We make woodworking machines and sell them through dealers to kitchen and furniture shops. Their customers want one line that takes in whole sheets, cuts all the parts and delivers them, with one person attending: a CNC router with its own loader and unloader.

1. Build 120 lines a year, at a middle price. Dealers install and service them with hand tools and a forklift.
2. Take 2440 x 1220 mm sheets of up to 42 kg. Cut anywhere on the sheet and right through it, into a sacrificial board up to 25 mm thick that the user lays.
3. Accept stacks of up to 3 t from a forklift and feed them sheet by sheet. Deliver the parts 850 to 1050 mm above the floor.
4. Change a cut sheet for a new one within 60 s, unaided.
5. Travel at 80 m/min in the sheet's plane. Parts must be true to 0.2 mm.
6. Change between at least six tools by itself. Tools weigh up to 3 kg and sit in ISO 30 holders with ER32 collets.
7. Fit into 10 x 4 m under a 3.4 m ceiling, on a workshop slab up to 10 mm out of level, without a pit. No station may weigh more than 2 t as delivered.
8. Run from 380 V three-phase, 18 kW without the vacuum pump, and from 6 bar of oil-free air. The user's vacuum pump gives 0.8 bar through a 76 mm hose. Dust extraction comes on 100 mm hoses.
9. Work in a dusty shop at up to 35 °C.
10. Put a stop button at every station. The lifted stack must not crush a foot or hand, and people must be kept clear of moving machinery.
11. We machine, form, join and paint metal, and cut plastics and board. Our suppliers cast, forge, mould, extrude and cut gears, and they stock standard drives, guides, air, hydraulic and electrical parts.

**Design reasoning**

**Three sheet lengths in ten metres**

Stack, cutting table and outfeed each need a sheet's length: 3 x 2.44 = 7.3 m. A moving table under a fixed bridge would need a fourth, 9.8 m before any rollers or frame ends. So the table stands still and a gantry moves over it. Scissor lift, bed and belt conveyor stand in line, 8.83 m overall, with the control cabinet alongside. They are separate stations, which also helps to keep each within the forklift's limit.

A second gantry could carry sheets while the first one cuts, but it needs its own rails and drives. With 60 s allowed, the cutting gantry can do the loading. Four suction cups behind its beam grip the new sheet near its front edge, and a pusher drops behind the cut parts. One 3137 mm stroke sweeps the parts on to the belt and drags the sheet against two pop-up pins. Two air-driven fingers then press it against two side pins. At the belt's 14 m/min the stroke takes 13 s; with the gantry's run to the stack and the air cylinders I expect about 20 s. The price is that nothing is cut meanwhile.

The cups hold 4 x 170 = 680 N. A whole sheet weighs 412 N, and they lift only one edge.

**Holding 0.2 mm at 80 m/min**

A screw drive along the bed fails on speed. With a 40 mm lead it must turn at 2000 rpm, and a 40 mm screw 3.5 m long whirls near 550. Racks have no such limit. Each gantry leg gets an 850 W servo of 5.4 N m, a 5:1 reducer and a 32-tooth, module 2 pinion. That gives about 26 N m on a 32 mm radius, 0.8 kN a side. Gantry and head weigh an estimated 550 kg, so the rated 1600 N accelerates them at 2.9 m/s² and reaches full speed in 0.5 s. The same drive moves the carriage across the beam.

The slide moves only 300 mm, so a 25 x 10 ball screw suits it. The servo gives 2π x 5.4 / 0.01 = 3.4 kN before losses, against a slide of about 48 kg. An air cylinder of 415 N carries most of that weight, and a spring brake holds the slide when power goes.

The beam is a 200 x 300 x 8 mm steel box on legs 1507 mm apart. The head's 1.6 kN bends it by FL³/48EI = 0.006 mm, so the rail seats matter more than its sag. Bed and beam are welded from stock tube and stress-relieved, and only then are their 10 mm pads milled, with a shoulder for each rail and rack. Only the near leg is dowelled to the beam; the far one finds its place from its own rail. A cast bed would damp better, but it would need a pattern over 3.6 m long for 120 castings a year.

**Tools, table and dust**

I buy an air-cooled 9 kW, 24,000 rpm spindle with an ISO 30 taper. Eight acetal forks on a turning disc hold the tools at the gantry's far end. They travel with the gantry, so a tool change needs no trip along the bed. The carriage reaches 730 mm either side of the middle, well past the sheet's 610, to get there.

Four phenolic tiles, routed with a grid of grooves, form a 2500 x 1250 mm table with four switched vacuum zones. The pins rise 36 mm above it, which leaves 11 mm above a 25 mm sacrificial board. Infeed deck, bridge to the belt, pusher lip, fingers and stack sensors are set to that board in slots.

A brush hood follows the spindle, and a telescopic duct takes its dust to a 100 mm outlet. The pusher has its own 100 mm spigot and draws dust through a slot as it sweeps. A bent tube pole carries the user's hose above the head.

**Three tonnes without a pit**

The lowered deck stands at 390 mm, and the last sheet must rise to the table at 950. An upright ram with that 560 mm stroke is longer than the space under the deck, so it would need a pit. A scissor with 2000 mm arms folds flat enough. Its two rams push between the inner and outer arms, so pivots and wheels only press down on the base. Stack and platform, with half the arms, weigh about 33 kN. On the lowered deck each ram acts at 203 mm from the centre pins and needs 33 x 2000 / (4 x 203) = 81 kN. An 80 mm bore gives that at 161 bar, and the power pack gives 180. The centre bushes carry 81,000 / (45 x 25) = 72 MPa against a rated 150. The arms are 25 mm S355; I estimate 140 MPa in the outer ones, still to be tested.

**Making 120 a year**

No die or mould pays at this number. Frames are sawn tube, covers are laser-cut and bent sheet, and pins and journals are turned. Carriage and slide are sawn from 20 mm aluminium plate and their holes milled, which keeps the moving head light. The conveyor carries little, so it is screwed together from stock slot profile. Its belt runs on crowned 80 mm rollers, driven by a 0.75 kW worm gearmotor. Guides, racks, cylinders, hydraulics and all electrics but a small relay board are bought.

The gantry's cables run from the cabinet to a junction box on the bed, through a drag chain to the far leg, up inside it and along the beam. A second chain serves the head. Stop buttons and safety edges act on one safety relay, which brakes the axes before it cuts their torque.

The bed is levelled first. Rails and table follow, then legs, beam, head and covers. Conveyor, lift and cabinet are built apart. For service, a hatch in the head cover opens on drive and valves, oil is filled from outside, and two pins prop the raised lift.

**Against the brief**

- Volume: no process needs a die or mould, but the hours per line have yet to be added up for 120 a year. Price: not costed; suppliers' quotes are needed before release. Service with hand tools: met for screwed parts. The lift's pivot pins are pressed in, so a puller for changing their bushes has to be worked out. An endless conveyor belt would have to be hot-spliced on its frame, so this one is laced and closes with a pull-out pin; its run over the deck is to be tested.
- Sheet size and through-cutting: met. The tool's axis covers 3170 x 1460 mm and its tip can reach the bare table.
- 3 t stack: the rams need 161 of the pack's 180 bar, which leaves little for friction, so a full lift from the bottom is to be tested. Only 560 mm of stack fits below table level. That is at most 31 sheets of 18 mm, about 1.3 t, less the height of the battens that let the forks out. Useful capacity is missed for ordinary board. 3 t of it, 71 x 18 = 1278 mm, is taller than the table: will 1.3 t a load do for the buyer?
- Delivery height: met, 930 mm.
- Sheet change: about 20 s by calculation, to be tested.
- 80 m/min: to be tested. It needs 1990 rpm at the servos, above the 1500 rpm at which 5.4 N m makes 850 W, so the motors are bought for up to 3000 rpm. The home switches hold a drive to 300 mm/s within 150 mm of each end of travel, and the sheet's rear and side edges lie that near. Each switch therefore limits only its own axis, which has to brake there anyway, so that the other keeps full speed along the edge. On slanting and curved cuts the controller slows both together, or the tool would leave its line. For those cuts 80 m/min is missed, in a strip of at most 74 mm along these edges. That stays open: will the buyer take it, or must bed and beam be lengthened for more travel? Accuracy of 0.2 mm: to be tested. From 20 to 35 °C the steel racks grow by 2440 x 15 x 0.000012 = 0.44 mm over a sheet, so the controller must correct for temperature. Each bed rail's seat is milled in two 1800 mm halves, and their joint needs checking.
- Tools: met, eight places for ISO 30 holders. The 3 kg limit on the forks is to be tested.
- Space: met without the fence or light curtain. The line is 8.83 m long and 2.99 m high, and under 3.8 m wide with the cabinet door open and the head's drag chain looped out on the near side. That leaves 4 - 3.8 = 0.2 m of width for the fence or light curtain; whether it fits is to be checked.
- Slab: met for the bed, whose jacks go 9 mm down and 20 mm up. The conveyor's glides screw out 10 mm with 15 mm still in the legs, and the cabinet's feet have 82 mm of thread. The lift has no jacks, so steel shims must be added to it, for up to 10 mm under each foot, each anchor tab and the two tubes that carry the wheels' tracks.
- Station mass: bed with gantry an estimated 1.75 t; to be weighed. Of the line's estimated 2.65 t that leaves 0.9 t for the other three.
- Supply: air, vacuum and dust connections are met, with cylinders rated at 6 bar, a 76 mm vacuum outlet and two 100 mm dust outlets. The motors' ratings add up to 16.6 kW; the draw with losses is to be measured. At 85% efficiency it is 16.6 / 0.85 = 19.5 kW all at once, so the controller keeps the lift's 3 kW pump off while the spindle runs. That leaves (16.6 - 3) / 0.85 = 16.0 kW.
- Dust and heat: the cabinet door is sealed and a filter fan cools it; 35 °C is to be tested.
- Safety: conveyor, lift and bed have their stop buttons. The lift's is only 490 mm above the floor, under the 600 mm of IEC 60204-1, so it needs a taller post. The cabinet's is out of reach from the bed's near side, so another stands there on a bracket at the rear corner, 965 mm above the floor. It is clear of the gantry's path, 110 mm behind the near leg's last position. Safety edges run along all four sides under the deck; whether they stop it in time is to be tested. Keeping people clear is missed: nothing fences the gantry. A fence or light curtain must be added before a line is sold. Its line, its gate and the forklift's way in have to be worked out, with the bed's near stop button left in reach, and for a curtain the distance at which the gantry stops in time.

The keyboard box on the cabinet's door is a closed shell. A working tray needs a hinge, a catch and a stay, which have to be worked out.

**Open points**

- The fence or light curtain, the lift's shims, the taller post for its stop button and the keyboard tray aren't yet in the model that follows.
- The fence or light curtain holds up its release.

design.py (build123d, millimetres) builds the pieces and their assembly, and ends with product, the parts list, where each made piece names the folder of its shop programs. Its other words: bodies: what moves as one, the first standing still; joins: how the copies of a body hold; joints: a tree, each at 0 in the pose drawn; loops: pins that close a linkage; couples: gears, screws, belts and cables; cables: drawn only; order: each copy with the way it comes from, and how far; show: about six seconds of the product at work; carries: the load of its use; yearly: how many are made in a year; spec: the ratings, loads, sizes and flows of such a product; drives: what moves each axis; tools: tool points with their payload; tolerances: datums, sizes and fits that matter, by piece. Part 1 of 7:

FILE: design.py
"""CNC nesting router for 2440 x 1220 sheets, with scissor lift, outfeed conveyor and control cabinet."""

import math
from collections import defaultdict, namedtuple

from build123d import *


# Box tubes are (wide, high, wall); plates and blocks are (length, width, thickness).
COVER_T, THIN_T, HEAD_T = 2, 1.5, 3  # sheet gauges; the inside bend radius is one thickness
EDGE_BREAK = 0.3  # laser-cut metal is deburred by hand before it is bent, welded or coated; its edges are drawn square

# Bed
BED_X, BED_L, BED_HALF, BED_TOP = 4035, 3690, 665, 820
FLANK_Y = 625
FRAME_L = BED_L - 2 * COVER_T
UPPER_BEAM, FRAME_TUBE = (100, 300, 6), (100, 100, 5)  # walls
BEAM_Y = FLANK_Y - UPPER_BEAM[0] / 2
CROSS_L = 2 * (FLANK_Y - UPPER_BEAM[0])
CROSS_X, END_MEMBER_Z = 600, (250, 540, 770)
FOOT_PITCH, FOOT_H, FOOT_T, FOOT_TOP, FOOT_BASE = 1640, 200, 6, 110, 200
SOLE, SOLE_Z, JACK_OUT = (220, 220, 20), 25, 70  # a jack sets each foot up to 9 lower or 20 higher
FLOOR_PAD, ANCHOR_D = (80, 16, 6), 14  # diameter, height, socket; holes for M12 floor anchors
SKIRT_Z0, SKIRT_Z1, SKIRT_LIP, SKIRT_CREASE = 203, 535, 25, (12, 60)  # below its crease the skirt leans in
CORNER_POST = (40, 40, 4)
SKIRT_L = BED_L / 2 - CORNER_POST[0]  # two panels a side
TABLE_X0, TABLE_Z, ZONES = 2780, 950, 4
TILE = (625, 1250, 30)
GRID, GROOVE_W, GROOVE_DEEP, GRID_LINES = 50, 6, 5, (11, 23)
PORT_Y, PORT_D, VALVE_BORE = 300, 32, 40
RUNNER, RUNNER_L, RUNNER_Y = (60, 100, 5), 2820, 585
RUNNER_X, RUNNER_Z, RUNNER_FACE = TABLE_X0 + RUNNER_L / 2, BED_TOP + RUNNER[1] / 2, RUNNER_Y + RUNNER[0] / 2
BEARER_L, BRIDGE_PAD = 2 * RUNNER_Y - RUNNER[0], (40, 20, 10)
BEARER_FACE = TABLE_X0 + BRIDGE_PAD[2]  # the tiles stand as far over the front bearer as over the runners
TABLE_X1 = TABLE_X0 + ZONES * TILE[0]
ZONE_X = [TABLE_X0 + TILE[0] * (k + 0.5) for k in range(ZONES)]
DUCT, DUCT_L, VALVE_H, VALVE_FLANGE = (80, 80, 5), 2100, 94, (130, 60, 10)
GASKET_T, GASKET_FREE, SLEEVE_SQUEEZE = 3, 4.5, 0.5  # the vacuum's seals
VACUUM_OUTLET = (76, 3, 150)  # diameter, wall, length; takes a 76 mm hose
GUARD_L, GUARD_Z = 1490, 840  # two panels a side
FRONT_DECK_L = TABLE_X0 - (BED_X - BED_L / 2) - 2
REAR_DECK_L = BED_X + BED_L / 2 - TABLE_X0 - RUNNER_L - 2
SPOILBOARD = 25  # the thickest that the user may lay on the table: the pins rise above it; infeed deck, bridge, lip, side fingers and stack sensors are set to it in slots
INFEED_L, RAMP_L, RAMP_SLOPE, SLOT_Z = TABLE_X0 + RUNNER_L - TABLE_X1 - 4, 90, 20, 900  # the ramp leads a sheet's edge up 30
INFEED_FLANGE = 29  # folded down behind the table, it keeps the deck's front edge level
BRIDGE_L, BRIDGE_Z = 155, TABLE_Z - 1  # level with the table until it is over the belt
PIN_BODY, PIN_Z, PIN_Y, PIN_D, PIN_STROKE = (44, 54, 40), 891, 400, 20, SPOILBOARD + 15
PIN_BORE, PIN_OUT = 25, 21  # the pin's axis from its mounting face: it rises 1 off the table's edge
PIN_SCREWS, LENS_Y, EYE_T = [(-17, -12), (17, 12)], 45, 24  # the light sensors share the pins' hole pattern
SIDE_X, SIDE_Z = (ZONE_X[0] + 190, ZONE_X[-1] - 190), 895  # the side pins, and the cylinders that push the sheet against them
SIDE_BODY, SIDE_RODS, SIDE_ROD, SIDE_STROKE, SIDE_REACH = (73, 30, 110), 34, 12, 50, 62
FINGER, FINGER_BEND, FINGER_Y, FINGER_Z = (60, 100, 6), 8, 640, TABLE_Z + 10  # its tip gathers a sheet that lies up to 15 off the middle
STACK_X, STACK_Y, STACK_Z, STACK_SLOT = (5945, 5995), 700, (972, 1002), (-10, 40)  # the beams that index the stack and end its rise
SENSOR_BRACKET, SENSOR_BRACKET_X = (80, 160, 200, 4), 5835
STOP_BRACKET, STOP_BRACKET_X, STOP_Z = (60, 160, 200, 5), 5850, 965  # the bed's near stop button, behind the gantry's last position

# Profile rail 25, rack module 2 and the servo drive that three axes share
RAIL_W, RAIL_H, RAIL_WAIST, RAIL_SINK = 23, 22, 16.6, 9
RAIL_PITCH = 120  # every second hole of the 60 mm pitch
BLOCK_H, BLOCK_W, BLOCK_L, BLOCK_STEEL, BLOCK_GAP, BLOCK_HOLES = 40, 48, 84, 58, 5.5, 35
PAD_W, PAD_T, SHOULDER, FACING = 40, 10, 3, 5  # the seats are milled after welding, from 5 of stock; a shoulder aligns each rail and rack
MODULE, PINION_TEETH, RACK_W, RACK_PITCH, BACKLASH = 2, 32, 24, 250, 0.02
PINION_R, TOOTH_PITCH = MODULE * PINION_TEETH / 2, MODULE * math.pi
MESH = PINION_R + RACK_W / 2 - MODULE  # pinion axis to the rack's middle
SERVO_W, SERVO_PILOT, SERVO_PCD, SERVO_FLANGE = 130, 110, 145, 12  # 130 frame servo flange
SERVO_L, BRAKE_SERVO_L, SHAFT_D, SHAFT_L, SOCKET = 137, 173, 22, 50, (88, 50)
REDUCER_W, REDUCER_L, REDUCER_PILOT, REDUCER_PCD, REDUCER_RATIO = 90, 115, 80, 100, 5
PLATE_T, SEAT_DEEP = 20, 1.5  # the blocks' seat in a leg plate
DRIVE_PLATE, DRIVE_SCREWS, MESH_TRAVEL, DRIVE_WAY = (190, 130, 10), (160, 80), 3, 120  # each drive slides 3 either way to set its mesh
TAKE_UP_BLOCK, JACK_GAP, JACK_Z, WASHER = (20, 60, 16), 10, 7, (8.4, 16, 1.6)
BLOCK_GRIP, PINION_END = BLOCK_H + PLATE_T, 66  # rail seat to a plate's outer face; reducer face to the pinion's end
SERVO_PLUG = (28, 25, 62)  # angled M23: diameter, height of its axis, reach
BUFFER_D, BUFFER_L = 37, 33
HOME_DOG, DOG_BEYOND = (170, 20, 30), 20  # over a dog the drive is held to 300 mm/s: it brakes in 114, and brings 25 J to the buffers at most

# Gantry
GANTRY_X, GANTRY_RANGE, FEED_STROKE = 4400, (-1950, 1220), (1200, -1937)  # one stroke brings a sheet from the stack to the pins
Y_RAIL_L, Y_RAIL_Z, Y_BLOCK_X, Y_RACK_TEETH, PINION_Z = 3600, 735, 130, 540, 620
Y_RAIL_PAD_L, Y_RACK_PAD_L = Y_RAIL_L / 2, 7 * RACK_PITCH  # each long seat is milled in two halves
Y_SEAT = FLANK_Y + PAD_T
LEG_IN = Y_SEAT + BLOCK_H - SEAT_DEEP
LEG_OUT = LEG_IN + PLATE_T
LEG_PLATE_W, LEG_PLATE_LOW, LEG_PLATE_HIGH, LEG_TONGUE = 420, -140, 150, 215  # heights from the pinion; the tongue passes under the conveyor's take-ups
STOP_BLOCK, STOP_AT, BUFFER_Z = (94, 20, 35), (162, -28), 610  # meets the buffer, and keeps fingers from the pinion
LEG, LEG_Z0, LEG_Z1 = (200, 120, 8), 750, 1185
LEG_Y = LEG_OUT + LEG[1] / 2
LEG_CAP, BEAM_FOOT, BEAM_SCREWS, CABLE_WAY, GUSSET = (220, 200, 15), (200, 200, 20), (140, 160), 60, (40, 80, 8)
BOX_DEEP, BOX_STRAIGHT, BOX_NOSE = 270, 150, 220
BEAM, BEAM_L, BEAM_Z = (200, 300, 8), 1830, 1370
BEAM_FRONT, BEAM_BACK, BEAM_TOP = GANTRY_X - BEAM[0] / 2, GANTRY_X + BEAM[0] / 2, BEAM_Z + BEAM[1] / 2
BEAM_END = (230, 330, 10)
X_RAIL_L, X_RAIL_DZ, X_BLOCK_Y, X_RACK_TEETH, X_RACK_X, X_REACH = 1800, 110, 90, 250, 4370, 730
POLE_D, POLE_WALL, POLE_X, POLE_Z0, POLE_H, POLE_BEND, POLE_ARM, POLE_RISE = 42, 3, 4345, 1400, 1375, 130, 820, 3
POLE_FOOT = (130, 120, 8)
POLE_Y = BEAM_L / 2 + BEAM_END[2] + POLE_FOOT[2] + POLE_D / 2
RING, RING_Z, RING_ALONG = (152, 3, 50), (1775, 2340), (260, 790)
X_TRAY, X_TRAY_ARM, Y_TRAY, TRAY_ARM, TRAY_SCREW = (750, 150, 30), (255, 40, 10), (2250, 150, 50), (290, 50, 10), 60
TRAY_X, TRAY_Y, JUNCTION_X, X_TRAY_Y = 4875, 760, 3915, -405
CHAIN_ANCHOR, ANCHOR_AT, LOOM_WAY, LOOM_X = (196, 150, 6), 72, 100, GANTRY_X - 110  # holds the long chain's end under the far leg

# Pusher and loader, on guided cylinders: body (wide, long, thick), guide spacing, guide, bore, rod, end plate, stroke
Guided = namedtuple("Guided", "body span guide bore rod plate stroke")
BIG_CYLINDER = Guided((148, 194, 64), 110, 25, 50, 20, 16, 150)
HOOD_CYLINDER = Guided((84, 150, 30), 56, 10, 20, 10, 12, 100)
CYLINDER_GAP, HANGER_Z, HANGER_T, HANGER_W = 8, 1212, 12, 110
PUSHER_Y, LOADER_Y = 440, 250
PUSHER, PUSHER_L, PUSHER_X, LIP = (120, 60, 4), 1250, 4440, (1260, 84, 10)
BRANCH_Y, BRANCH_L = (PUSHER_L - PUSHER[0]) / 2, 240  # leads the dust out from under the beam
PUSHER_SPIGOT, LIP_STRIP = (100, 2, 60), (1200, 30, 3)  # takes a 100 mm hose: 650 m3/h draw over 25 m/s under lip and brush
SWEEP_HOLE, SWEEP_PITCH, SWEEP_HOLES, SWEEP_GAP, SWEEP_BRUSH = 16, 40, 30, 30, (1240, 40, 40)
SWEEP_FLOAT = 2  # the brush's screws lie in slots
LOADER_BAR, LOADER_L, LOADER_X, CUP_PITCH, CUP_D = (60, 40, 5), 1060, 4790, 320, 80
CUP_H, CUP_STROKE, CUP_HOLDER, STEM_D = 102, 50, (-50, 22), 8  # lowered, the lips find a sheet from 960 to 1010

# Head
HEAD_Y, Z_STROKE = 170, 300
CARRIAGE, CARRIAGE_Z = (300, 740, PLATE_T), 1570
CARRIAGE_BACK = BEAM_FRONT - PAD_T - BLOCK_H
CARRIAGE_FRONT, CARRIAGE_TOP = CARRIAGE_BACK - PLATE_T, CARRIAGE_Z + CARRIAGE[1] / 2
SHELF, SHELF_Z = (550, 300, PLATE_T), BEAM_TOP + PAD_T + BLOCK_H - SEAT_DEEP
Z_RAIL_L, Z_RAIL_Z, Z_RAIL_Y, Z_BLOCK_Z, RISER = 660, 1540, 90, (1570, 1790), (30, 25)
SLIDE, SLIDE_Z = (240, 520, PLATE_T), 1590
SLIDE_BACK = CARRIAGE_FRONT - RISER[1] - BLOCK_H
SLIDE_FRONT, SLIDE_TOP = SLIDE_BACK - PLATE_T, SLIDE_Z + SLIDE[1] / 2
SCREW_D, SCREW_LEAD, SCREW_L, SCREW_TOP, JOURNAL_D, STUB_D = 25, 10, 450, 1820, 20, 17
SUPPORT_W, SUPPORT_H, SUPPORT_CENTRE, FIXED_L, FLOATING_L = 88, 60, 34, 35, 26  # BK20 and BF20
SCREW_X = CARRIAGE_FRONT - SUPPORT_CENTRE
NUT_D, NUT_L, NUT_FLANGE, NUT_PCD, NUT_Z = 40, 85, 12, 51, 1760
NUT_HOUSING = (58, 90, 55)
COUPLING_D, COUPLING_L, COUPLING_Z = 50, 60, 1877
MOTOR_PLATE = (150, 300, PLATE_T)
SPINDLE_W, SPINDLE_BASE, NOSE_D, NOSE_L, NOSE_Z, SPINDLE_BODY, SPINDLE_L = 140, 180, 100, 120, 1304, 410, 560
SPINDLE_X = SLIDE_FRONT - SPINDLE_W / 2
TAPER_D, TAPER_L, HOLDER_L, TOOL_L, CUTTER_D, CUTTER_L = 31.75, 48, 50, 88, 12, 70  # ISO30 taper 7:24 with ER32 collet
FLANGE_D, FLANGE_Z, GROOVE_Z, GROOVE_D, GROOVE_ROOT, FLANK = 50, (-3.2, -19.1), -11.1, 44.3, 3.75, math.tan(math.radians(30))  # its DIN 69871 gripper groove
HOOD, HOOD_X, HOOD_Y, HOOD_Z, BRUSH_Z = (296, 230, 30), 3992, HEAD_Y + 5, 1315, 1215  # raised, its rim clears the parked tools by 9
DUST_X, DUST_Y = 3920, HEAD_Y + 40
OUTER_DUCT, INNER_DUCT, DUCT_COLLAR = (125, 2.5, 900), (114, 1.5, 480), (134, 4, 70)
CHEEK_TOP, TOWER_BACK, HUMP_TOP, HUMP_BACK, HUMP_R = 2000, 4620, 1870, 5000, 250
HATCH, HATCH_AT, HATCH_LAP, OIL_X, FILLER_D = (370, 230, THIN_T), (265, 135), 20, 4700, 50  # the far cheek opens on drive and valves; the oil is filled from outside
TOWER_Z0, TOWER_Z1, CAP_FRONT, CAP_H = 1960, 2340, 3840, 110
TOWER_W = CARRIAGE[0] + 4 * HEAD_T
CAP_L = TOWER_BACK + HEAD_T - CAP_FRONT
CAP_X, CAP_TOP = CAP_FRONT + CAP_L / 2, TOWER_Z1 + HEAD_T + CAP_H
DUST_OUTLET, OUTLET_X, OUTLET_Y, OUTLET_LEAN = (100, 2, 110), 4530, HEAD_Y - 70, 40  # takes a 100 mm hose
CHANNEL_W, CHANNEL_END = 72, 60
CHAIN_X, CHAIN_Y, CHAIN_Z, CHAIN_BRACKET = 4680, HEAD_Y - 110, 2050, (100, 112, 70)
LINK_PITCH, LINK_H, LINK_INSIDE, LINK_T, LINK_PIN, LINK_PLAY = 80, 44, 82, 4, 12, 0.2
LINK_BEND = 45
LINK_SLOPES = (0,) * 6 + (25, 55, 90, 122, 140, 146, 150, 153, 156, 158, 159, 161, 162, 163, 164)  # from the beam up to the head
LONG_SLOPES = (0,) * 13 + (45, 90, 135) + (180,) * 10  # from the long tray to the link that rises to the leg
BALANCE_X, BALANCE_Y, BALANCE_D, BALANCE_Z0, BALANCE_Z1 = 4090, HEAD_Y + 105, 36, 2130, 2630
BALANCE_STROKE = 400  # the slide meets its own stops before the piston meets either end
BALANCE_ARM = (95, 50, PLATE_T)
BANK_VALVES, BANK_H = (23, 6), 60  # pitch and number of a bank's valves, and the height of their outlets
REGULATOR_H, REGULATOR_STUD = 40, 4  # on an M5 stud

# Carousel
SPARE_TRAVEL = 4  # of carriage and slide beyond the fork, for teaching its place
FORK, FORK_SEAT, FORK_MOUTH, FORK_SLIT = (85, 64, 10), 44, 40, (37, 4)  # its fingers spread 2.15 at 1.6% strain, and hold about 90 N
FORK_LAND, FORK_TIP = 3.6, 18  # its ridge is bevelled to the groove's flanks
POCKETS, POCKET_R, DISC_D, DISC_T = 8, 210, 350, 8
DISC_Z, CAROUSEL_Y = NOSE_Z - Z_STROKE + SPARE_TRAVEL + GROOVE_Z - FORK[2] / 2 - DISC_T, X_REACH - SPARE_TRAVEL + POCKET_R
CAROUSEL_ARM_Z, CAROUSEL_ARM_T, CAROUSEL_FOOT = DISC_Z - 134, 16, (86, 130, 10)
HUB_D, HUB_FLANGE, HUB_PILOT, HUB_L, GEARMOTOR_SHAFT = 50, 80, 30, 116, 16

# Conveyor, of slot 8 profile
CELL, SLOT_W, SLOT_LIP, SLOT_DEEP, CORE_D, HOLLOW = 40, 8.2, 4.5, 12.5, 6.8, 20
CONVEYOR_Y, CONVEYOR_Z, CONVEYOR_X0, CONVEYOR_X1, LEG_PITCH = 635, 880, -270, 2600, 970
CONVEYOR_IN, CONVEYOR_OUT = CONVEYOR_Y - CELL / 2, CONVEYOR_Y + CELL / 2
GLIDE_H, TIE_Z = 14, 255
CONVEYOR_LEG_L = CONVEYOR_Z - CELL - GLIDE_H
ROLLER, ROLLER_Z, DRIVE_X, TAIL_X = (80, 4, 1224), 888, -335, 2640
CROWN, CROWN_L = 0.4, 300  # both rollers taper to their ends, which tracks the belt
BELT_W, BELT_T = 1200, 2
DECK_Z, DECK_PITCH, DECK_PAN = ROLLER_Z + ROLLER[0] / 2, 810, (766, 2 * CONVEYOR_IN, 46)
GUIDE, GUIDE_X0, GUIDE_L = (30, 30, 3), -225, 2745
END_PLATE_T, PLUG_L, PLUG_BORE, AXLE_D, DRIVE_SHAFT_D = 10, 40, 45, 20, 25
JOURNAL_NECK_L, JOURNAL_COLLAR_D = 38, 30  # a journal is thick under its 10 mm fillet weld, and steps down before the head plate
PLATE_OUT = CONVEYOR_OUT + END_PLATE_T
TAIL_BEARING = (20, 47, 14)  # 6204
AXLE_BODY_D, SEAL_GAP = 36, 2  # the tail axle is thick between its bearings, which keeps their rings in line; its shoulders clear their seals
SLEEVE_FLOAT = 0.5  # the end screws clamp the axle, and never the bearings
WORM_Y, WORM_W, WORM_CENTRES, WORM_NECK, WORM_RATIO = 707, 112, 63, 138, 25
WORM_PCD, TORQUE_ARM, TORQUE_EYE = 95, (150, 40, 6), 14  # the M8 circle on each side of a size 63 box; its torque arm
DRIVE_JOURNAL_L, IDLE_JOURNAL_L, KEY, KEY_AT, KEY_DEEP = 207, 93, (50, 8, 7), 160, 4  # from the roller's end; DIN 6885 key
MOTOR_D, MOTOR_L, MOTOR_FLANGE, MOTOR_PCD, MOTOR_PILOT, MOTOR_SHAFT, COWL_L = 156, 237, 120, 100, 80, 19, 62  # IEC 80 B14
HOPPER_X, HOPPER_DEEP, HOPPER_TOP, HOPPER_RIM, HOPPER_THROAT, HOPPER_H, SPOUT_W = -370, 110, 828, 60, 370, 425, 100

# Lift: the rams spread the inner from the outer arms, so that pivots and wheels only press down on the base, with 11 kN each at most.
# 3 t on the lowered deck ask 81 kN of each ram, 160 bar, and as much of each centre pin, 72 MPa in its bush
LIFT_X, PLATFORM, PLATFORM_T, LIFT_Z, LIFT_LOW, LIFT_HIGH = 7130, (2400, 1270, 100), 4, 570, 390, 1650
BASE_TUBE, BASE_Z, LIFT_FOOT = (60, 140, 5), 130, (80, 60, 5)
BASE_Y, BASE_L = PLATFORM[1] / 2 - BASE_TUBE[0] / 2, PLATFORM[0] + 20  # leaves a finger's room between deck and stack posts
BASE_X0, BASE_X1 = LIFT_X - PLATFORM[0] / 2, LIFT_X - PLATFORM[0] / 2 + BASE_L
ARM_L, ARM_T, INNER_Y, OUTER_Y = 2000, 25, 445, 500  # the arms pass each other at 30, a finger's room
ARM_W, INNER_ARM_W = 130, 160  # 140 and 80 MPa at 3 t
PIVOT_X, PIVOT_DROP, WHEEL_D, EYE_R = LIFT_X - ARM_L / 2, 130, 100, 45
Pivot = namedtuple("Pivot", "journal seat bush head")
PIVOT, CENTRE, BOSS_D, BUSH_FLANGE = Pivot(35, 32, 40, 52), Pivot(45, 42, 50, 62), 80, 5
PRESS_FIT, RUNNING_FIT, PIN_FLOAT, PIN_HEAD = 0.05, 0.06, 0.3, 6  # H7/s6 of the pins' and bushes' seats, H7/e7 of the journals
LUG_FLOAT = 3  # the near lug locates the platform; the far one may lie so far either way on a longer pin, for the weldments' widths
ARM_ANGLE = math.degrees(math.asin((LIFT_Z - PIVOT_DROP - BASE_Z) / ARM_L))
TORQUE_TUBE, ARM_TIE, TIE_AT, PIVOT_BEAM = (140, 140, 10), (140, 80, 8), (1870, -15), (80, 140, 6)
LUG_BACK = PIVOT_X - BASE_X0 - PIVOT_BEAM[0]  # pivot beam to the fixed pivots
ARM_PITCH = ARM_T + BUSH_FLANGE
PIVOT_GRIP = ARM_PITCH + ARM_T + PIN_FLOAT
RAM_Y, RAM_FOOT, RAM_HEAD, RAM_LUG_T, RAM_LUG_R, RAM_EYE_D = 370, (1750, -70), (1220, 112), 20, 48, 40  # the foot along the outer arms, the head along the inner
RAM_BORE, RAM_TUBE, RAM_ROD, RAM_CLOSED, RAM_STROKE, RAM_EYE_W, RAM_NECK = 80, 95, 45, 585, 320, 45, 60  # the lowered deck rests on the closed rams
RAM_FORK, RAM_PIN_HEAD, KEEPER_R = RAM_EYE_W + 1 + 2 * RAM_LUG_T, 72, 28  # a screw through its head keeps each pin from turning in the lugs
JOIST, TRACK, BASE_TRACK_W, TRACK_TUBE = (60, 60, 4), (760, 40, 16), 45, (40, 60, 4)
STACK_POST, PACK_SHELF, ANCHOR_TAB = (50, 50, 6), (370, 200, 12), (60, 60, 8)
PROP_X, PROP_D, PROP_L = (7650, 8210), 30, 107  # for work under the raised deck, two pins go from the rear holes into the front ones, behind the wheels
SAFETY_EDGE, END_EDGE_L = (2300, 30, 15), 1200  # all round under the deck's rim; stops the lift on a foot or hand
EDGE_SCREW_IN, EDGE_SLOT = 40, 3  # the middle screw locates each safety edge; slots let the two at its ends lie 3 either way

# Cabinet
CABINET_AT, CABINET_TURN = (2490, 1560), 22
CABINET_W, CABINET_D, CABINET_Z0, CABINET_Z1 = 650, 550, 100, 2000
DOOR_D, DOOR_Z1, DOOR_GAP, DOOR_R, CABINET_FLOOR_T = 130, 2130, 3, 60, 12
DOOR_Z0 = CABINET_Z0 + CABINET_FLOOR_T + DOOR_GAP
CABINET_FLOOR, CABINET_FLOOR_X = (560, 740, CABINET_FLOOR_T), 335  # so wide that it stands at 10 degrees with the door open
TIE_BAR = (CABINET_W - 2 * COVER_T, 25, 5)  # the looms are strapped to it
GLAND_D, GLAND_PITCH, TAG_T = 32, 1.5, 1.7  # mains gland M32 x 1.5; an earth tag's palm
LOCK_WASHER = (5.3, 10, 0.6)  # DIN 6798 A, under each earth screw
SCREEN, SCREEN_Z = (410, 410, 45), 1755
BUTTON_HOLE, BUTTON_PITCH, BUTTON_Z = 22.5, 80, 1435  # 22 mm panel devices
KEYBOARD_BOX, KEYBOARD_Z, KICK_PANEL, KICK_Z = (580, 250, 24), 1160, (590, 760), 605
FINGER_SLOT = (360, 16)
LOCKS, LOCK_D, LOCK_PLATE = {"door lock": (275, 600), "upper door lock": (275, 1940)}, 22, (30, 60)
DOOR_RETURN, DOOR_SEAL, SILL = 20, 14, (609, 30, 5)  # the door shuts on a foam seal all round
BACKPLATE, BACKPLATE_Z, BACKPLATE_GAP = (590, 1700, 4), 1060, 10
BACKPLATE_BAR = (BACKPLATE[1], 30, BACKPLATE_GAP)
GRILLE, GRILLE_WAY, GRILLE_SCREWS, FAN_DEEP = 255, 223, 234, 107  # filter fan and outlet for the standard cut-out of 223 x 223
BOARD, BOARD_HOLES, BOARD_GAP = (160, 90, 1.6), (75, 80, 3, 2), 10

GROMMETS = {  # hole and wall
    "Beam grommet": (CABLE_WAY, BEAM[2]), "Entry grommet": (80, CABINET_FLOOR_T), "Tube grommet": (12, RUNNER[2]),
    "Anchor grommet": (LOOM_WAY, CHAIN_ANCHOR[2]), "Tower grommet": (LOOM_WAY, HEAD_T),
}
LANE = 15  # pitch of the cables in a loom
NUTS = {"Jack nut": ("ISO4032 M16", 16, 14.8), "Foot nut": ("ISO4032 M12", 12, 10.8), "Switch nut": ("ISO4035 M12x1", 12, 6), "Tension nut": ("ISO4032 M6", 6, 5.2)}
CLIPS = {"Circlip": (RAM_EYE_D, 37.5, 1.75), "Pivot clip": (PIVOT.seat, 30.3, 1.5)}  # DIN 471: shaft, groove, thickness
CLINCH = {4: (5.4, 7.9), 5: (6.4, 8.7)}  # clinch nuts: shank and body
LEAD_IN = 0.5  # chamfer at the mouths of reamed and bored seats

# Metric coarse threads: pitch, clearance hole, counterbore, cap head, button head (diameter, height), key, spanner
Thread = namedtuple("Thread", "pitch clear sink cap button key spanner")
METRIC = {
    3: Thread(0.5, 3.4, 6.5, 5.5, (5.7, 1.65), 2.5, 5.5),
    4: Thread(0.7, 4.5, 8, 7, (7.6, 2.2), 3, 7),
    5: Thread(0.8, 5.5, 10, 8.5, (9.5, 2.75), 4, 8),
    6: Thread(1, 6.6, 11, 10, (10.5, 3.3), 5, 10),
    8: Thread(1.25, 9, 15, 13, (14, 4.4), 6, 13),
    10: Thread(1.5, 11, 18, 16, (17.5, 5.5), 8, 16),
    12: Thread(1.75, 13.5, 20, 18, None, 10, 18),
    16: Thread(2, 17.5, 26, 24, None, 14, 24),
}


# ---------------------------------------------------------------- Layout: where each copy stands, and the screws between them

X, Y, Z = Vector(1, 0, 0), Vector(0, 1, 0), Vector(0, 0, 1)
SIDES = (-1, 1)  # near, far
Bore = namedtuple("Bore", "kind at along d depth pitch")  # kind: drill, sink, ream, tap (through) or blind (tapped)
PLACES, BODY, HOLES, ROWS, FASTENERS = defaultdict(list), {}, defaultdict(list), defaultdict(list), {}
CLINCHED = defaultdict(list)  # the clinch nuts of each sheet
STANDARDS = {"Cap screw": "ISO4762", "Button screw": "ISO7380", "Hex bolt": "ISO4017", "Set screw": "ISO4026"}


def put(name, body, *places):
    """Adds copies of a piece to a body, and gives their names."""
    names = [f"{name}-{len(PLACES[name]) + k + 1}" for k in range(len(places))]
    PLACES[name] += places
    BODY.update(dict.fromkeys(names, body))
    return names


def at(x, y, z, up=Z, along=X):
    return Location(Plane((x, y, z), x_dir=along, z_dir=up))


def both(x, y, z):
    """A copy on the near side, and one turned half round on the far side."""
    return [Pos(x, -y, z), Pos(x, y, z) * Rot(0, 0, 180)]


def outward(x, y, z):
    """Places on both flanks: their z points out, their y up."""
    return [at(x, s * y, z, s * Y, -s * X) for s in SIDES]


def upright_pair(x, y, z, t):
    """Two plates the same way round, from y to y + t on each side."""
    return [at(x, -y, z, -Y), at(x, y + t, z, -Y)]


def facing(x, y, z, way=-1):
    """A place whose z points along the line and whose y points up."""
    return at(x, y, z, way * X, way * Y)


def spots(places, points, z=0):
    return [place * Pos(u, v, z) for place in places for u, v in points]


def spaced(pitch, count):
    return [pitch * (k - (count - 1) / 2) for k in range(count)]


def grid(du, dv, nu=2, nv=2):
    return [(u, v) for u in spaced(du, nu) for v in spaced(dv, nv)]


def circle(pcd, angles=(45, 135, 225, 315)):
    return [(pcd / 2 * math.cos(math.radians(a)), pcd / 2 * math.sin(math.radians(a))) for a in angles]


def row_along(length, pitch):
    return grid(pitch, 0, int((length - 40) // pitch) + 1, 1)


def hole(name, seat, kind, d, depth, pitch=None):
    """Gives a piece the hole that goes in at a seat of its nearest copy, and names that copy."""
    k = min(range(len(PLACES[name])), key=lambda k: (PLACES[name][k].position - seat.position).length)
    own = PLACES[name][k].inverse() * seat
    start, along = (tuple(round(v, 4) + 0.0 for v in w) for w in (own.position, -own.z_axis.direction))
    bore = Bore(kind, start, along, d, round(depth, 4), pitch or (METRIC[d].pitch if kind in ("tap", "blind") else None))
    far_end = Vector(start) + Vector(along) * depth
    if not any(h == bore or (h.kind, h.d) == (kind, d) and math.dist(h.at, tuple(far_end)) < 0.01 for h in HOLES[name]):
        HOLES[name].append(bore)
    return f"{name}-{k + 1}"


def screws(row, name, seats, through, into, wall=0, sink=0):
    """A row of screws with its holes: clear through the pieces {name: thickness}, tapped through a wall of the last, or blind."""
    kind, size = name.rsplit(" ", 1)
    d, length = map(int, size[1:].split("x"))
    FASTENERS[name] = f"{STANDARDS[kind]} {size}"
    for seat in seats:
        depth, body = 0, "frame"
        for piece, thickness in through.items():
            if sink and not depth:
                hole(piece, seat, "sink", METRIC[d].sink, sink)
            hole(piece, seat * Pos(0, 0, -depth), "drill", METRIC[d].clear, thickness)
            depth += thickness
        if into == "T-nut":
            ROWS[row + " nuts"] += put(into, body, seat * Pos(0, 0, -depth - SLOT_LIP))
        elif 0 < wall < 0.7 * d:  # too thin to tap
            back = seat * at(0, 0, -depth - wall, -Z)
            sheet = hole(into, back, "drill", CLINCH[d][0], wall)
            body = BODY[sheet]
            CLINCHED[sheet] += put(f"Clinch nut M{d}", body, back)
        else:
            tapped = wall or math.ceil(sink + length - depth + 2 * METRIC[d].pitch)
            body = BODY[hole(into, seat * Pos(0, 0, -depth), "tap" if wall else "blind", d, tapped)]
        ROWS[row] += put(name, body, seat * Pos(0, 0, -sink))


def jack_screw(row, body, seat):
    """A set screw that pushes through a take-up block, with its lock nut."""
    screws(row, "Set screw M6x40", [seat], {}, "Take-up block", wall=TAKE_UP_BLOCK[0], sink=-JACK_GAP)
    put("Tension nut", body, seat)


def home_switch(body, seat, plate, wall, reach):
    """A switch in a tapped hole, with its face so far beyond the seat of its lock nut."""
    put("Home switch", body, seat * Pos(0, 0, -reach))
    put("Switch nut", body, seat)
    hole(plate, seat, "tap", 12, wall, pitch=1)


def dog_places(limits):
    """How far a switch travels to the middle of the dog at each end of its range."""
    return [end + s * (DOG_BEYOND - HOME_DOG[0] / 2) for s, end in zip(SIDES, limits)]


def rack_drive(side, carrier, seat, run, plate):
    """Servo, reducer and pinion on a slotted plate that a screw jacks toward the rack; run is the pinion's distance from the rack's middle."""
    face, jack = seat * Pos(0, 0, DRIVE_PLATE[2]), seat * at(0, -(DRIVE_PLATE[1] + TAKE_UP_BLOCK[0]) / 2 - JACK_GAP, 0, Z, Y)
    turned, back = face * Rot(0, 0, math.degrees(run / PINION_R)), face * Pos(0, 0, REDUCER_L)
    put("Drive plate", carrier, seat)
    put("Reducer case", carrier, face)
    put("Reducer output", f"{side} pinion", turned)
    put("Pinion", f"{side} pinion", turned * Pos(0, 0, -PINION_END))
    put("Reducer input", f"{side} rotor", back)
    put("Servo case", carrier, back)
    put("Servo rotor", f"{side} rotor", back)
    put("Servo plug", carrier, back * at(0, *SOCKET, Y, Z if side == "cross" else -Z))
    put("Take-up block", carrier, jack)
    ROWS[f"{side} washers"] = put("Washer", carrier, *spots([face], grid(*DRIVE_SCREWS)))
    screws(f"{side} drive", "Cap screw M8x25", spots([face], grid(*DRIVE_SCREWS), WASHER[2]), {"Washer": WASHER[2], "Drive plate": DRIVE_PLATE[2]}, plate, wall=PLATE_T)
    screws(f"{side} block", "Cap screw M6x20", spots([jack], grid(0, CELL, 1, 2), TAKE_UP_BLOCK[2]), {"Take-up block": TAKE_UP_BLOCK[2]}, plate, wall=PLATE_T, sink=6.5)
    jack_screw(f"{side} mesh", carrier, jack * facing(-TAKE_UP_BLOCK[0] / 2, 0, JACK_Z))
    screws(f"{side} reducer", "Cap screw M6x20", spots([seat * Rot(180, 0, 0)], circle(REDUCER_PCD)), {"Drive plate": DRIVE_PLATE[2]}, "Reducer case")
    screws(f"{side} servo", "Cap screw M8x25", spots([back], circle(SERVO_PCD), SERVO_FLANGE), {"Servo case": SERVO_FLANGE}, "Reducer case")
    screws(f"{side} pinion", "Set screw M6x12", [turned * at(SHAFT_D / 2 + 12, 0, RACK_W + 7 - PINION_END, X, Y)], {}, "Pinion", wall=12)


# Bed frame
FEET = [Pos(BED_X + u, s * BEAM_Y, 0) for s in SIDES for u in spaced(FOOT_PITCH, 3)]
BED_ENDS = [facing(BED_X + s * FRAME_L / 2, 0, 0, s) for s in SIDES]
DUCT_TOP = BED_TOP - VALVE_H - 2 * GASKET_T
DUCT_X, DUCT_Z = (TABLE_X0 + TABLE_X1) / 2, DUCT_TOP - DUCT[1] / 2
POST_L = BED_TOP - UPPER_BEAM[1] - FOOT_H - FRAME_TUBE[1]
put("Foot sole", "frame", *spots(FEET, [(0, 0)], SOLE_Z))
put("Foot saddle", "frame", *spots(PLACES["Foot sole"], [(0, 0)], SOLE[2]))
put("Foot web", "frame", *[sole * at(0, FOOT_T / 2, SOLE[2], -Y) for sole in PLACES["Foot sole"]])
put("Lower beam", "frame", *both(BED_X, BEAM_Y, FOOT_H + FRAME_TUBE[1] / 2))
put("Bed post", "frame", *spots(FEET, [(0, 0)], FOOT_H + FRAME_TUBE[1] + POST_L / 2))
put("Upper beam", "frame", *both(BED_X, BEAM_Y, BED_TOP - UPPER_BEAM[1] / 2))
put("End member", "frame", *[Pos(BED_X + s * (FRAME_L - FRAME_TUBE[0]) / 2, 0, z) * Rot(0, 0, 90 + 90 * s) for s in SIDES for z in END_MEMBER_Z])
put("Cross member", "frame", Pos(BED_X, 0, END_MEMBER_Z[0]), *[Pos(BED_X + s * CROSS_X, 0, END_MEMBER_Z[2]) for s in SIDES])
put("Vacuum duct", "frame", Pos(DUCT_X, 0, DUCT_Z))
put("Duct cap", "frame", *[facing(DUCT_X + s * DUCT_L / 2, 0, DUCT_Z, s) for s in SIDES])
put("Vacuum outlet", "frame", at(DUCT_X, 0, DUCT_Z - DUCT[1] / 2, -Z))
put("Table runner", "frame", *both(RUNNER_X, RUNNER_Y, RUNNER_Z))
put("Front bearer", "frame", Pos(BEARER_FACE + FRAME_TUBE[0] / 2, 0, RUNNER_Z))
put("Bridge pad", "frame", *spots([facing(BEARER_FACE, 0, SLOT_Z)], grid(340, 0, 4, 1)))
put("Bearer", "frame", *[Pos(x + TILE[0] / 2, 0, RUNNER_Z) for x in ZONE_X])
put("Rear bearer", "frame", Pos(TABLE_X0 + RUNNER_L - FRAME_TUBE[0] / 2, 0, RUNNER_Z))
put("Plenum", "frame", *[Pos(x, 0, RUNNER_Z) for x in ZONE_X])
put("Y rail pad", "frame", *spots(outward(BED_X, FLANK_Y, Y_RAIL_Z), grid(Y_RAIL_PAD_L, 0, 2, 1)))
put("Y rack pad", "frame", *spots(outward(BED_X, FLANK_Y, PINION_Z + MESH), grid(Y_RACK_PAD_L, 0, 2, 1)))
put("Floor pad", "frame", *[foot * Rot(0, 0, math.copysign(90, foot.position.Y)) * Pos(JACK_OUT, 0) for foot in FEET])
put("Jack nut", "frame", *spots(PLACES["Floor pad"], [(0, 0)], SOLE_Z + SOLE[2]))
screws("jacks", "Hex bolt M16x70", PLACES["Jack nut"], {}, "Foot sole", wall=SOLE[2], sink=SOLE_Z + SOLE[2] - FLOOR_PAD[1] + FLOOR_PAD[2] - 70)

# Vacuum table
put("Vacuum valve", "frame", *[Pos(x, 0, DUCT_TOP + GASKET_T) for x in ZONE_X])
put("Table tile", "frame", *[Pos(x, 0, TABLE_Z - TILE[2]) for x in ZONE_X])
hole("Vacuum duct", PLACES["Vacuum outlet"][0], "drill", 50, DUCT[2])
for x in ZONE_X:
    hole("Vacuum duct", Pos(x, 0, DUCT_TOP), "drill", VALVE_BORE, DUCT[2])
    hole("Plenum", at(x, 0, BED_TOP, -Z), "drill", VALVE_BORE - 4, RUNNER[2])
    for s in SIDES:
        hole("Plenum", Pos(x, s * PORT_Y, TABLE_Z - TILE[2]), "drill", PORT_D, RUNNER[2])
        hole("Table tile", Pos(x, s * PORT_Y, TABLE_Z), "drill", PORT_D, TILE[2])
        put("Port sleeve", "frame", at(x, s * PORT_Y, TABLE_Z - GROOVE_DEEP, -Z))
    for face, tube, wall in (Pos(x, 0, DUCT_TOP), "Vacuum duct", DUCT[2]), (at(x, 0, BED_TOP, -Z, Y), "Plenum", RUNNER[2]):
        put("Valve gasket", "frame", face)
        screws("valves", "Cap screw M5x20", spots([face], grid(106, 0, 2, 1), GASKET_T + VALVE_FLANGE[2]), {"Vacuum valve": VALVE_FLANGE[2], "Valve gasket": GASKET_T}, tube, wall=wall)
screws("tiles", "Button screw M5x25", spots(PLACES["Table tile"], grid(500, 2 * RUNNER_Y), TILE[2]), {"Table tile": TILE[2]}, "Table runner", wall=RUNNER[2], sink=12)
for k, seat in enumerate(spots(PLACES["Table tile"], grid(570, 0, 2, 1), TILE[2])):
    screws("tiles", "Button screw M5x25", [seat], {"Table tile": TILE[2]}, "Bearer" if k else "Front bearer", wall=FRAME_TUBE[2], sink=12)
PIN_PLACES = [facing(BEARER_FACE, s * PIN_Y, PIN_Z) for s in SIDES] + [outward(x, RUNNER_FACE, PIN_Z)[1] for x in SIDE_X]
LEAD_WAYS = ["Front bearer"] * 2 + ["Table runner"] * 3
put("Pin cylinder", "frame", *PIN_PLACES)
for k, place in enumerate(PIN_PLACES):
    put("Locating pin", f"pin {k + 1}", place)
    screws("pins", "Cap screw M5x45", spots([place], PIN_SCREWS, PIN_BODY[2]), {"Pin cylinder": PIN_BODY[2]}, LEAD_WAYS[k], wall=RUNNER[2])
for k, x in enumerate(SIDE_X):  # inside the bed, with their rods through the near runner
    place = outward(x, RUNNER_FACE, SIDE_Z)[0]
    put("Side cylinder", "frame", place)
    put("Side rods", f"finger {k + 1}", place)
    put("Side finger", f"finger {k + 1}", place * Pos(0, 0, SIDE_REACH))
    for seat in spots([place], grid(SIDE_RODS, 0, 2, 1)):
        hole("Table runner", seat, "drill", SIDE_ROD + 2, RUNNER[0])
        screws("fingers", "Button screw M6x16", [seat * Pos(0, 0, SIDE_REACH + FINGER[2])], {"Side finger": FINGER[2]}, "Side rods")
    screws("side cylinders", "Button screw M5x12", spots([place * at(0, 0, -RUNNER[0], -Z)], grid(SIDE_BODY[0] + 19, 0, 2, 1), 6), {"Side cylinder": 6}, "Table runner", wall=RUNNER[2])
put("Tool setter", "frame", outward(TABLE_X1 - 120, RUNNER_FACE, PIN_Z)[1])
screws("pins", "Cap screw M5x45", spots(PLACES["Tool setter"], PIN_SCREWS, PIN_BODY[2]), {"Tool setter": PIN_BODY[2]}, "Table runner", wall=RUNNER[2])
put("Sensor bracket", "frame", Pos(SENSOR_BRACKET_X, STACK_Y, BED_TOP + COVER_T))
put("Stop bracket", "frame", Pos(STOP_BRACKET_X, -STACK_Y, BED_TOP + COVER_T) * Rot(0, 0, 180))
put("Stack sensor", "frame", *[at(x, STACK_Y, z - LENS_Y, -Y) for x, z in zip(STACK_X, STACK_Z)])
screws("stack sensors", "Button screw M5x12", [seat * Rot(180, 0, 0) for seat in spots(PLACES["Stack sensor"], PIN_SCREWS, -SENSOR_BRACKET[3])], {"Sensor bracket": SENSOR_BRACKET[3]}, "Stack sensor")
for tube, place in zip(LEAD_WAYS, PIN_PLACES + PLACES["Tool setter"]):  # their tubes and leads come from inside the bed
    wide = RUNNER[0] if tube == "Table runner" else FRAME_TUBE[0]
    hole(tube, place, "drill", GROMMETS["Tube grommet"][0], wide)
    put("Tube grommet", "frame", place * at(0, 0, -wide, -Z))

# Bed covers
put("Side skirt", "frame", *spots(both(BED_X, FLANK_Y, SKIRT_Z1), grid(SKIRT_L, 0, 2, 1)))
put("End skirt", "frame", *spots(BED_ENDS, [(0, (SKIRT_Z0 + SKIRT_Z1) / 2)]))
put("End panel", "frame", *spots(BED_ENDS, [(0, (SKIRT_Z1 + BED_TOP) / 2)]))
put("Rail guard", "frame", *spots(both(RUNNER_X, RUNNER_FACE, GUARD_Z), grid(GUARD_L, 0, 2, 1)))
put("Front deck", "frame", Pos(BED_X - (BED_L - FRONT_DECK_L) / 2, 0, BED_TOP))
put("Rear deck", "frame", Pos(BED_X + (BED_L - REAR_DECK_L) / 2, 0, BED_TOP))
put("Infeed deck", "frame", Pos(TABLE_X1 + 2 + INFEED_L / 2, 0, TABLE_Z))
put("Bridge strip", "frame", Pos(TABLE_X0, 0, BRIDGE_Z))
screws("side skirts", "Button screw M5x10", spots([place * at(0, 0, 15, -Y) for place in PLACES["Side skirt"]], grid(850, 0, 3, 1), COVER_T), {"Side skirt": COVER_T}, "Upper beam", wall=UPPER_BEAM[2])
for name, heights in ("End skirt", (END_MEMBER_Z[0] - 25, END_MEMBER_Z[1] - 25)), ("End panel", (END_MEMBER_Z[1] + 25, END_MEMBER_Z[2] + 25)):
    screws("bed ends", "Button screw M5x10", spots(BED_ENDS, [(s * 480, z) for s in SIDES for z in heights], COVER_T), {name: COVER_T}, "End member", wall=FRAME_TUBE[2])
for s, post, deck in (-1, "Front corner post", "Front deck"), (1, "Rear corner post", "Rear deck"):
    x = BED_X + s * (BED_L - CORNER_POST[0]) / 2
    put(post, "frame", *[Pos(x, side * (FLANK_Y + CORNER_POST[1] / 2), (SKIRT_Z1 + BED_TOP) / 2) * Rot(0, 0, 90 + 90 * s) for side in SIDES])
    screws("corner posts", "Button screw M8x50", spots(outward(x, BED_HALF, (SKIRT_Z1 + BED_TOP) / 2), grid(0, 100, 1, 3)), {post: CORNER_POST[1]}, "Upper beam", wall=UPPER_BEAM[2])
    for side in SIDES:
        seat = facing(x - s * CORNER_POST[0] / 2, side * (FLANK_Y + CORNER_POST[1] / 2), BUFFER_Z, -s)
        put("Buffer", "frame", seat)
        hole(post, seat, "tap", 8, CORNER_POST[2])
    screws("decks", "Button screw M5x10", spots([Pos(BED_X + s * (FRAME_L - FRAME_TUBE[0]) / 2, 0, BED_TOP)], grid(0, 900, 1, 2), COVER_T), {deck: COVER_T}, "End member", wall=FRAME_TUBE[2])
for deck, x in ("Front deck", TABLE_X0 - 40), ("Rear deck", TABLE_X0 + RUNNER_L + 40):
    screws("decks", "Button screw M5x10", both(x, BEAM_Y, BED_TOP + COVER_T), {deck: COVER_T}, "Upper beam", wall=UPPER_BEAM[2])
screws("guards", "Button screw M5x10", spots([place * at(0, 0, 13, -Y) for place in PLACES["Rail guard"]], grid(660, 0, 3, 1), THIN_T), {"Rail guard": THIN_T}, "Table runner", wall=RUNNER[2])
screws("infeed", "Button screw M5x10", spots(outward(TABLE_X1 + 2 + INFEED_L / 2, RUNNER_FACE, SLOT_Z), grid(240, 0, 2, 1), COVER_T), {"Infeed deck": COVER_T}, "Table runner", wall=RUNNER[2])
screws("bridge", "Button screw M5x12", spots(PLACES["Bridge pad"], [(0, 0)], BRIDGE_PAD[2] + HEAD_T), {"Bridge strip": HEAD_T}, "Bridge pad", wall=BRIDGE_PAD[2])
screws("sensor bracket", "Button screw M6x16", spots([Pos(SENSOR_BRACKET_X, BEAM_Y, BED_TOP + COVER_T)], grid(50, 0, 2, 1), SENSOR_BRACKET[3]), {"Sensor bracket": SENSOR_BRACKET[3], "Rear deck": COVER_T}, "Upper beam", wall=UPPER_BEAM[2])
screws("stop bracket", "Button screw M6x16", spots([Pos(STOP_BRACKET_X, -BEAM_Y, BED_TOP + COVER_T)], grid(30, 0, 2, 1), STOP_BRACKET[3]), {"Stop bracket": STOP_BRACKET[3], "Rear deck": COVER_T}, "Upper beam", wall=UPPER_BEAM[2])

# Long rails, racks and cable tray
put("Y rail", "frame", *outward(BED_X, Y_SEAT, Y_RAIL_Z))
put("Y rack", "frame", *outward(BED_X, Y_SEAT, PINION_Z + MESH))
screws("Y rails", "Cap screw M6x20", spots(PLACES["Y rail"], row_along(Y_RAIL_L, RAIL_PITCH), RAIL_H), {"Y rail": RAIL_H}, "Y rail pad", wall=PAD_T, sink=RAIL_SINK)
screws("Y racks", "Cap screw M6x25", spots(spots(PLACES["Y rack"], [(0, 3)]), row_along(Y_RACK_TEETH * TOOTH_PITCH, RACK_PITCH), RACK_W), {"Y rack": RACK_W}, "Y rack pad", wall=PAD_T, sink=7)
put("Tray arm", "frame", *[Pos(TRAY_X + 125 + u, BEAM_Y - 30 + TRAY_ARM[0] / 2, FOOT_H - TRAY_ARM[2]) * Rot(0, 0, 90) for u in spaced(820, 3)])
put("Y chain tray", "frame", Pos(TRAY_X, TRAY_Y, FOOT_H))
put("Junction box", "frame", Pos(JUNCTION_X, TRAY_Y, FOOT_H + HEAD_T))
screws("Y tray", "Button screw M5x10", [Pos(arm.position.X, TRAY_Y - TRAY_SCREW, FOOT_H + HEAD_T) for arm in PLACES["Tray arm"]], {"Y chain tray": HEAD_T}, "Tray arm", wall=TRAY_ARM[2])
screws("junction box", "Button screw M5x10", spots(PLACES["Junction box"], grid(264, 0, 2, 1), 4), {"Junction box": 4}, "Y chain tray", wall=HEAD_T)

# Gantry legs and beam
LEG_PLATES, BOX_PLACES = outward(GANTRY_X, LEG_IN, PINION_Z), outward(GANTRY_X, LEG_OUT, PINION_Z + (LEG_PLATE_LOW + LEG_PLATE_HIGH) / 2)
BOX_H = LEG_PLATE_HIGH - LEG_PLATE_LOW
put("Rail block", "gantry", *spots(outward(GANTRY_X, Y_SEAT, Y_RAIL_Z), grid(2 * Y_BLOCK_X, 0, 2, 1)))
put("Leg plate", "gantry", *LEG_PLATES)
put("Stop block", "gantry", *[plate * at(s * STOP_AT[0], STOP_AT[1], 0, -Z, Y) for plate in LEG_PLATES for s in SIDES])
put("Near leg", "gantry", Pos(GANTRY_X, -LEG_Y, (LEG_Z0 + LEG_Z1) / 2))
put("Far leg", "gantry", Pos(GANTRY_X, LEG_Y, (LEG_Z0 + LEG_Z1) / 2))
put("Leg cap", "gantry", *both(GANTRY_X, LEG_Y, LEG_Z1))
put("Leg gusset", "gantry", *[cap * at(s * GUSSET[2] / 2, s * LEG[1] / 2, 0, -s * X, s * Y) for cap in PLACES["Leg cap"] for s in SIDES])
put("Chain anchor", "gantry", Pos(GANTRY_X - ANCHOR_AT, LEG_IN + CHAIN_ANCHOR[1] / 2, PINION_Z + LEG_PLATE_LOW - CHAIN_ANCHOR[2]))
put("Anchor grommet", "gantry", Pos(LOOM_X, TRAY_Y, PINION_Z + LEG_PLATE_LOW))
hole("Chain anchor", PLACES["Anchor grommet"][0], "drill", LOOM_WAY, CHAIN_ANCHOR[2])
put("Beam foot", "gantry", *[at(GANTRY_X, s * LEG_Y, BEAM_Z - BEAM[1] / 2, -Z) for s in SIDES])
put("Beam", "gantry", Pos(GANTRY_X, 0, BEAM_Z))
put("Beam diaphragm", "gantry", *upright_pair(GANTRY_X, LEG_IN, BEAM_Z, FOOT_T))
put("Near beam end", "gantry", upright_pair(GANTRY_X, BEAM_L / 2, BEAM_Z, BEAM_END[2])[0])
put("Far beam end", "gantry", upright_pair(GANTRY_X, BEAM_L / 2, BEAM_Z, BEAM_END[2])[1])
put("Motor box", "gantry", *BOX_PLACES)
put("Motor box end", "gantry", *[place * Rot(0, 0, turn) * Pos(LEG_PLATE_W / 2, 0) for place in BOX_PLACES for turn in (0, 180)])
put("Motor box floor", "gantry", *[place * at(0, -BOX_H / 2, 0, -Y) for place in BOX_PLACES])
screws("legs", "Cap screw M6x25", spots(PLACES["Rail block"], grid(BLOCK_HOLES, BLOCK_HOLES), BLOCK_GRIP - SEAT_DEEP), {"Leg plate": PLATE_T - SEAT_DEEP}, "Rail block")  # 6.5 deep, as in every block

screws("beam", "Cap screw M12x30", spots([at(GANTRY_X, s * LEG_Y, LEG_Z1, -Z) for s in SIDES], grid(*BEAM_SCREWS)), {"Leg cap": LEG_CAP[2]}, "Beam foot", wall=BEAM_FOOT[2])
for s, side, plate, end in zip(SIDES, ("near", "far"), LEG_PLATES, ("Near beam end", "Far beam end")):
    rack_drive(side, "gantry", plate * Pos(0, 0, PLATE_T), s * (BED_X - GANTRY_X), "Leg plate")
    put("Beam grommet", "gantry", at(GANTRY_X, s * LEG_Y, BEAM_Z - BEAM[1] / 2, -Z))
    hole("Beam", PLACES["Beam grommet"][-1], "drill", CABLE_WAY, BEAM[2])
    eye = plate * Pos(185, 78, PLATE_T)
    home_switch("gantry", eye, "Leg plate", PLATE_T, LEG_OUT - FLANK_Y - HOME_DOG[2] - 2)
    put("Home dog", "frame", *[Pos(x, 0, 0) * eye * Pos(0, 0, FLANK_Y - LEG_OUT) for x in dog_places(GANTRY_RANGE)])
    seat = at(CARRIAGE_BACK - PLATE_T / 2, s * BEAM_L / 2, BEAM_Z, -s * Y)
    put("Buffer", "gantry", seat)
    hole(end, seat, "tap", 8, BEAM_END[2])
for seat in spots([Pos(GANTRY_X, -LEG_Y, LEG_Z1 + LEG_CAP[2])], [(s * 35, s * 80) for s in SIDES]):  # the far leg has no dowels: it finds its place from its rail, in the screws' play
    put("Dowel", "gantry", seat * Pos(0, 0, -12))
    hole("Leg cap", seat, "ream", 8, LEG_CAP[2])
    hole("Beam foot", seat * Rot(180, 0, 0), "ream", 8.03, BEAM_FOOT[2])
for s, name in zip(SIDES, ("Motor box floor", "Motor box")):
    screws("motor boxes", "Button screw M5x12", spots([place * at(0, s * BOX_H / 2, -PLATE_T / 2, s * Y) for place in BOX_PLACES], grid(360, 0, 2, 1), COVER_T), {name: COVER_T}, "Leg plate")
screws("box ends", "Button screw M5x12", spots([place * at(0, 0, -PLATE_T / 2, X, Y) for place in PLACES["Motor box end"]], grid(220, 0, 2, 1), COVER_T), {"Motor box end": COVER_T}, "Leg plate")
put("X rail pad", "gantry", *[facing(BEAM_FRONT, 0, BEAM_Z + s * X_RAIL_DZ) for s in SIDES])
put("X rack pad", "gantry", Pos(X_RACK_X, 0, BEAM_TOP) * Rot(0, 0, 90))
put("X rail", "gantry", *spots(PLACES["X rail pad"], [(0, 0)], PAD_T))
put("X rack", "gantry", *spots(PLACES["X rack pad"], [(0, 0)], PAD_T))
screws("X rails", "Cap screw M6x20", spots(PLACES["X rail"], row_along(X_RAIL_L, RAIL_PITCH), RAIL_H), {"X rail": RAIL_H}, "X rail pad", wall=PAD_T, sink=RAIL_SINK)
screws("X rack", "Cap screw M6x25", spots(spots(PLACES["X rack"], [(0, 3)]), row_along(X_RACK_TEETH * TOOTH_PITCH, RACK_PITCH), RACK_W), {"X rack": RACK_W}, "X rack pad", wall=PAD_T, sink=7)

# Hose pole
POLE_CORNER = Pos(POLE_X, POLE_Y, POLE_Z0 + POLE_H) * Rot(90 - POLE_RISE, 0, 0)
put("Pole foot", "gantry", outward(POLE_X, BEAM_L / 2 + BEAM_END[2], POLE_Z0 + POLE_FOOT[1] / 2 - 10)[1])
put("Hose pole", "gantry", Pos(POLE_X, POLE_Y, POLE_Z0))
put("Hose ring", "gantry", *[Pos(POLE_X, POLE_Y + (POLE_D + RING[0]) / 2, z - RING[2] / 2) for z in RING_Z])
put("Hose ring", "gantry", *[POLE_CORNER * Pos(0, (POLE_D + RING[0]) / 2, along - RING[2] / 2) for along in RING_ALONG])
screws("pole", "Cap screw M8x16", spots(PLACES["Pole foot"], grid(96, 80), POLE_FOOT[2]), {"Pole foot": POLE_FOOT[2]}, "Far beam end", wall=BEAM_END[2])

# Pusher and loader
CYLINDER_X, HANGER_LOW = BEAM_BACK + BIG_CYLINDER.body[2] / 2, HANGER_Z - HANGER_T
PUSHER_Z, LOADER_Z, PUSHER_FRONT = HANGER_LOW - PUSHER[1] / 2, HANGER_Z + LOADER_BAR[1] / 2, PUSHER_X - PUSHER[0] / 2
for body, y, hanger in ("pusher", PUSHER_Y, "Pusher hanger"), ("loader", LOADER_Y, "Loader hanger"):
    places = [facing(BEAM_BACK, s * y, HANGER_Z + BIG_CYLINDER.plate + CYLINDER_GAP, 1) for s in SIDES]
    put("Guided cylinder", "gantry", *places)
    put("Guided rod", body, *places)
    put(hanger, body, *[Pos(CYLINDER_X, s * y, HANGER_LOW) for s in SIDES])
    screws("cylinders", "Cap screw M8x60", spots(spots(places, [(0, 100)]), grid(67, 120), BIG_CYLINDER.body[2]), {"Guided cylinder": BIG_CYLINDER.body[2]}, "Beam", wall=BEAM[2], sink=13)
    screws(body, "Cap screw M8x25", spots([at(CYLINDER_X, s * y, HANGER_LOW, -Z) for s in SIDES], grid(0, 56, 1, 2)), {hanger: HANGER_T}, "Guided rod", wall=BIG_CYLINDER.plate)
put("Pusher tube", "pusher", Pos(PUSHER_X, 0, PUSHER_Z))
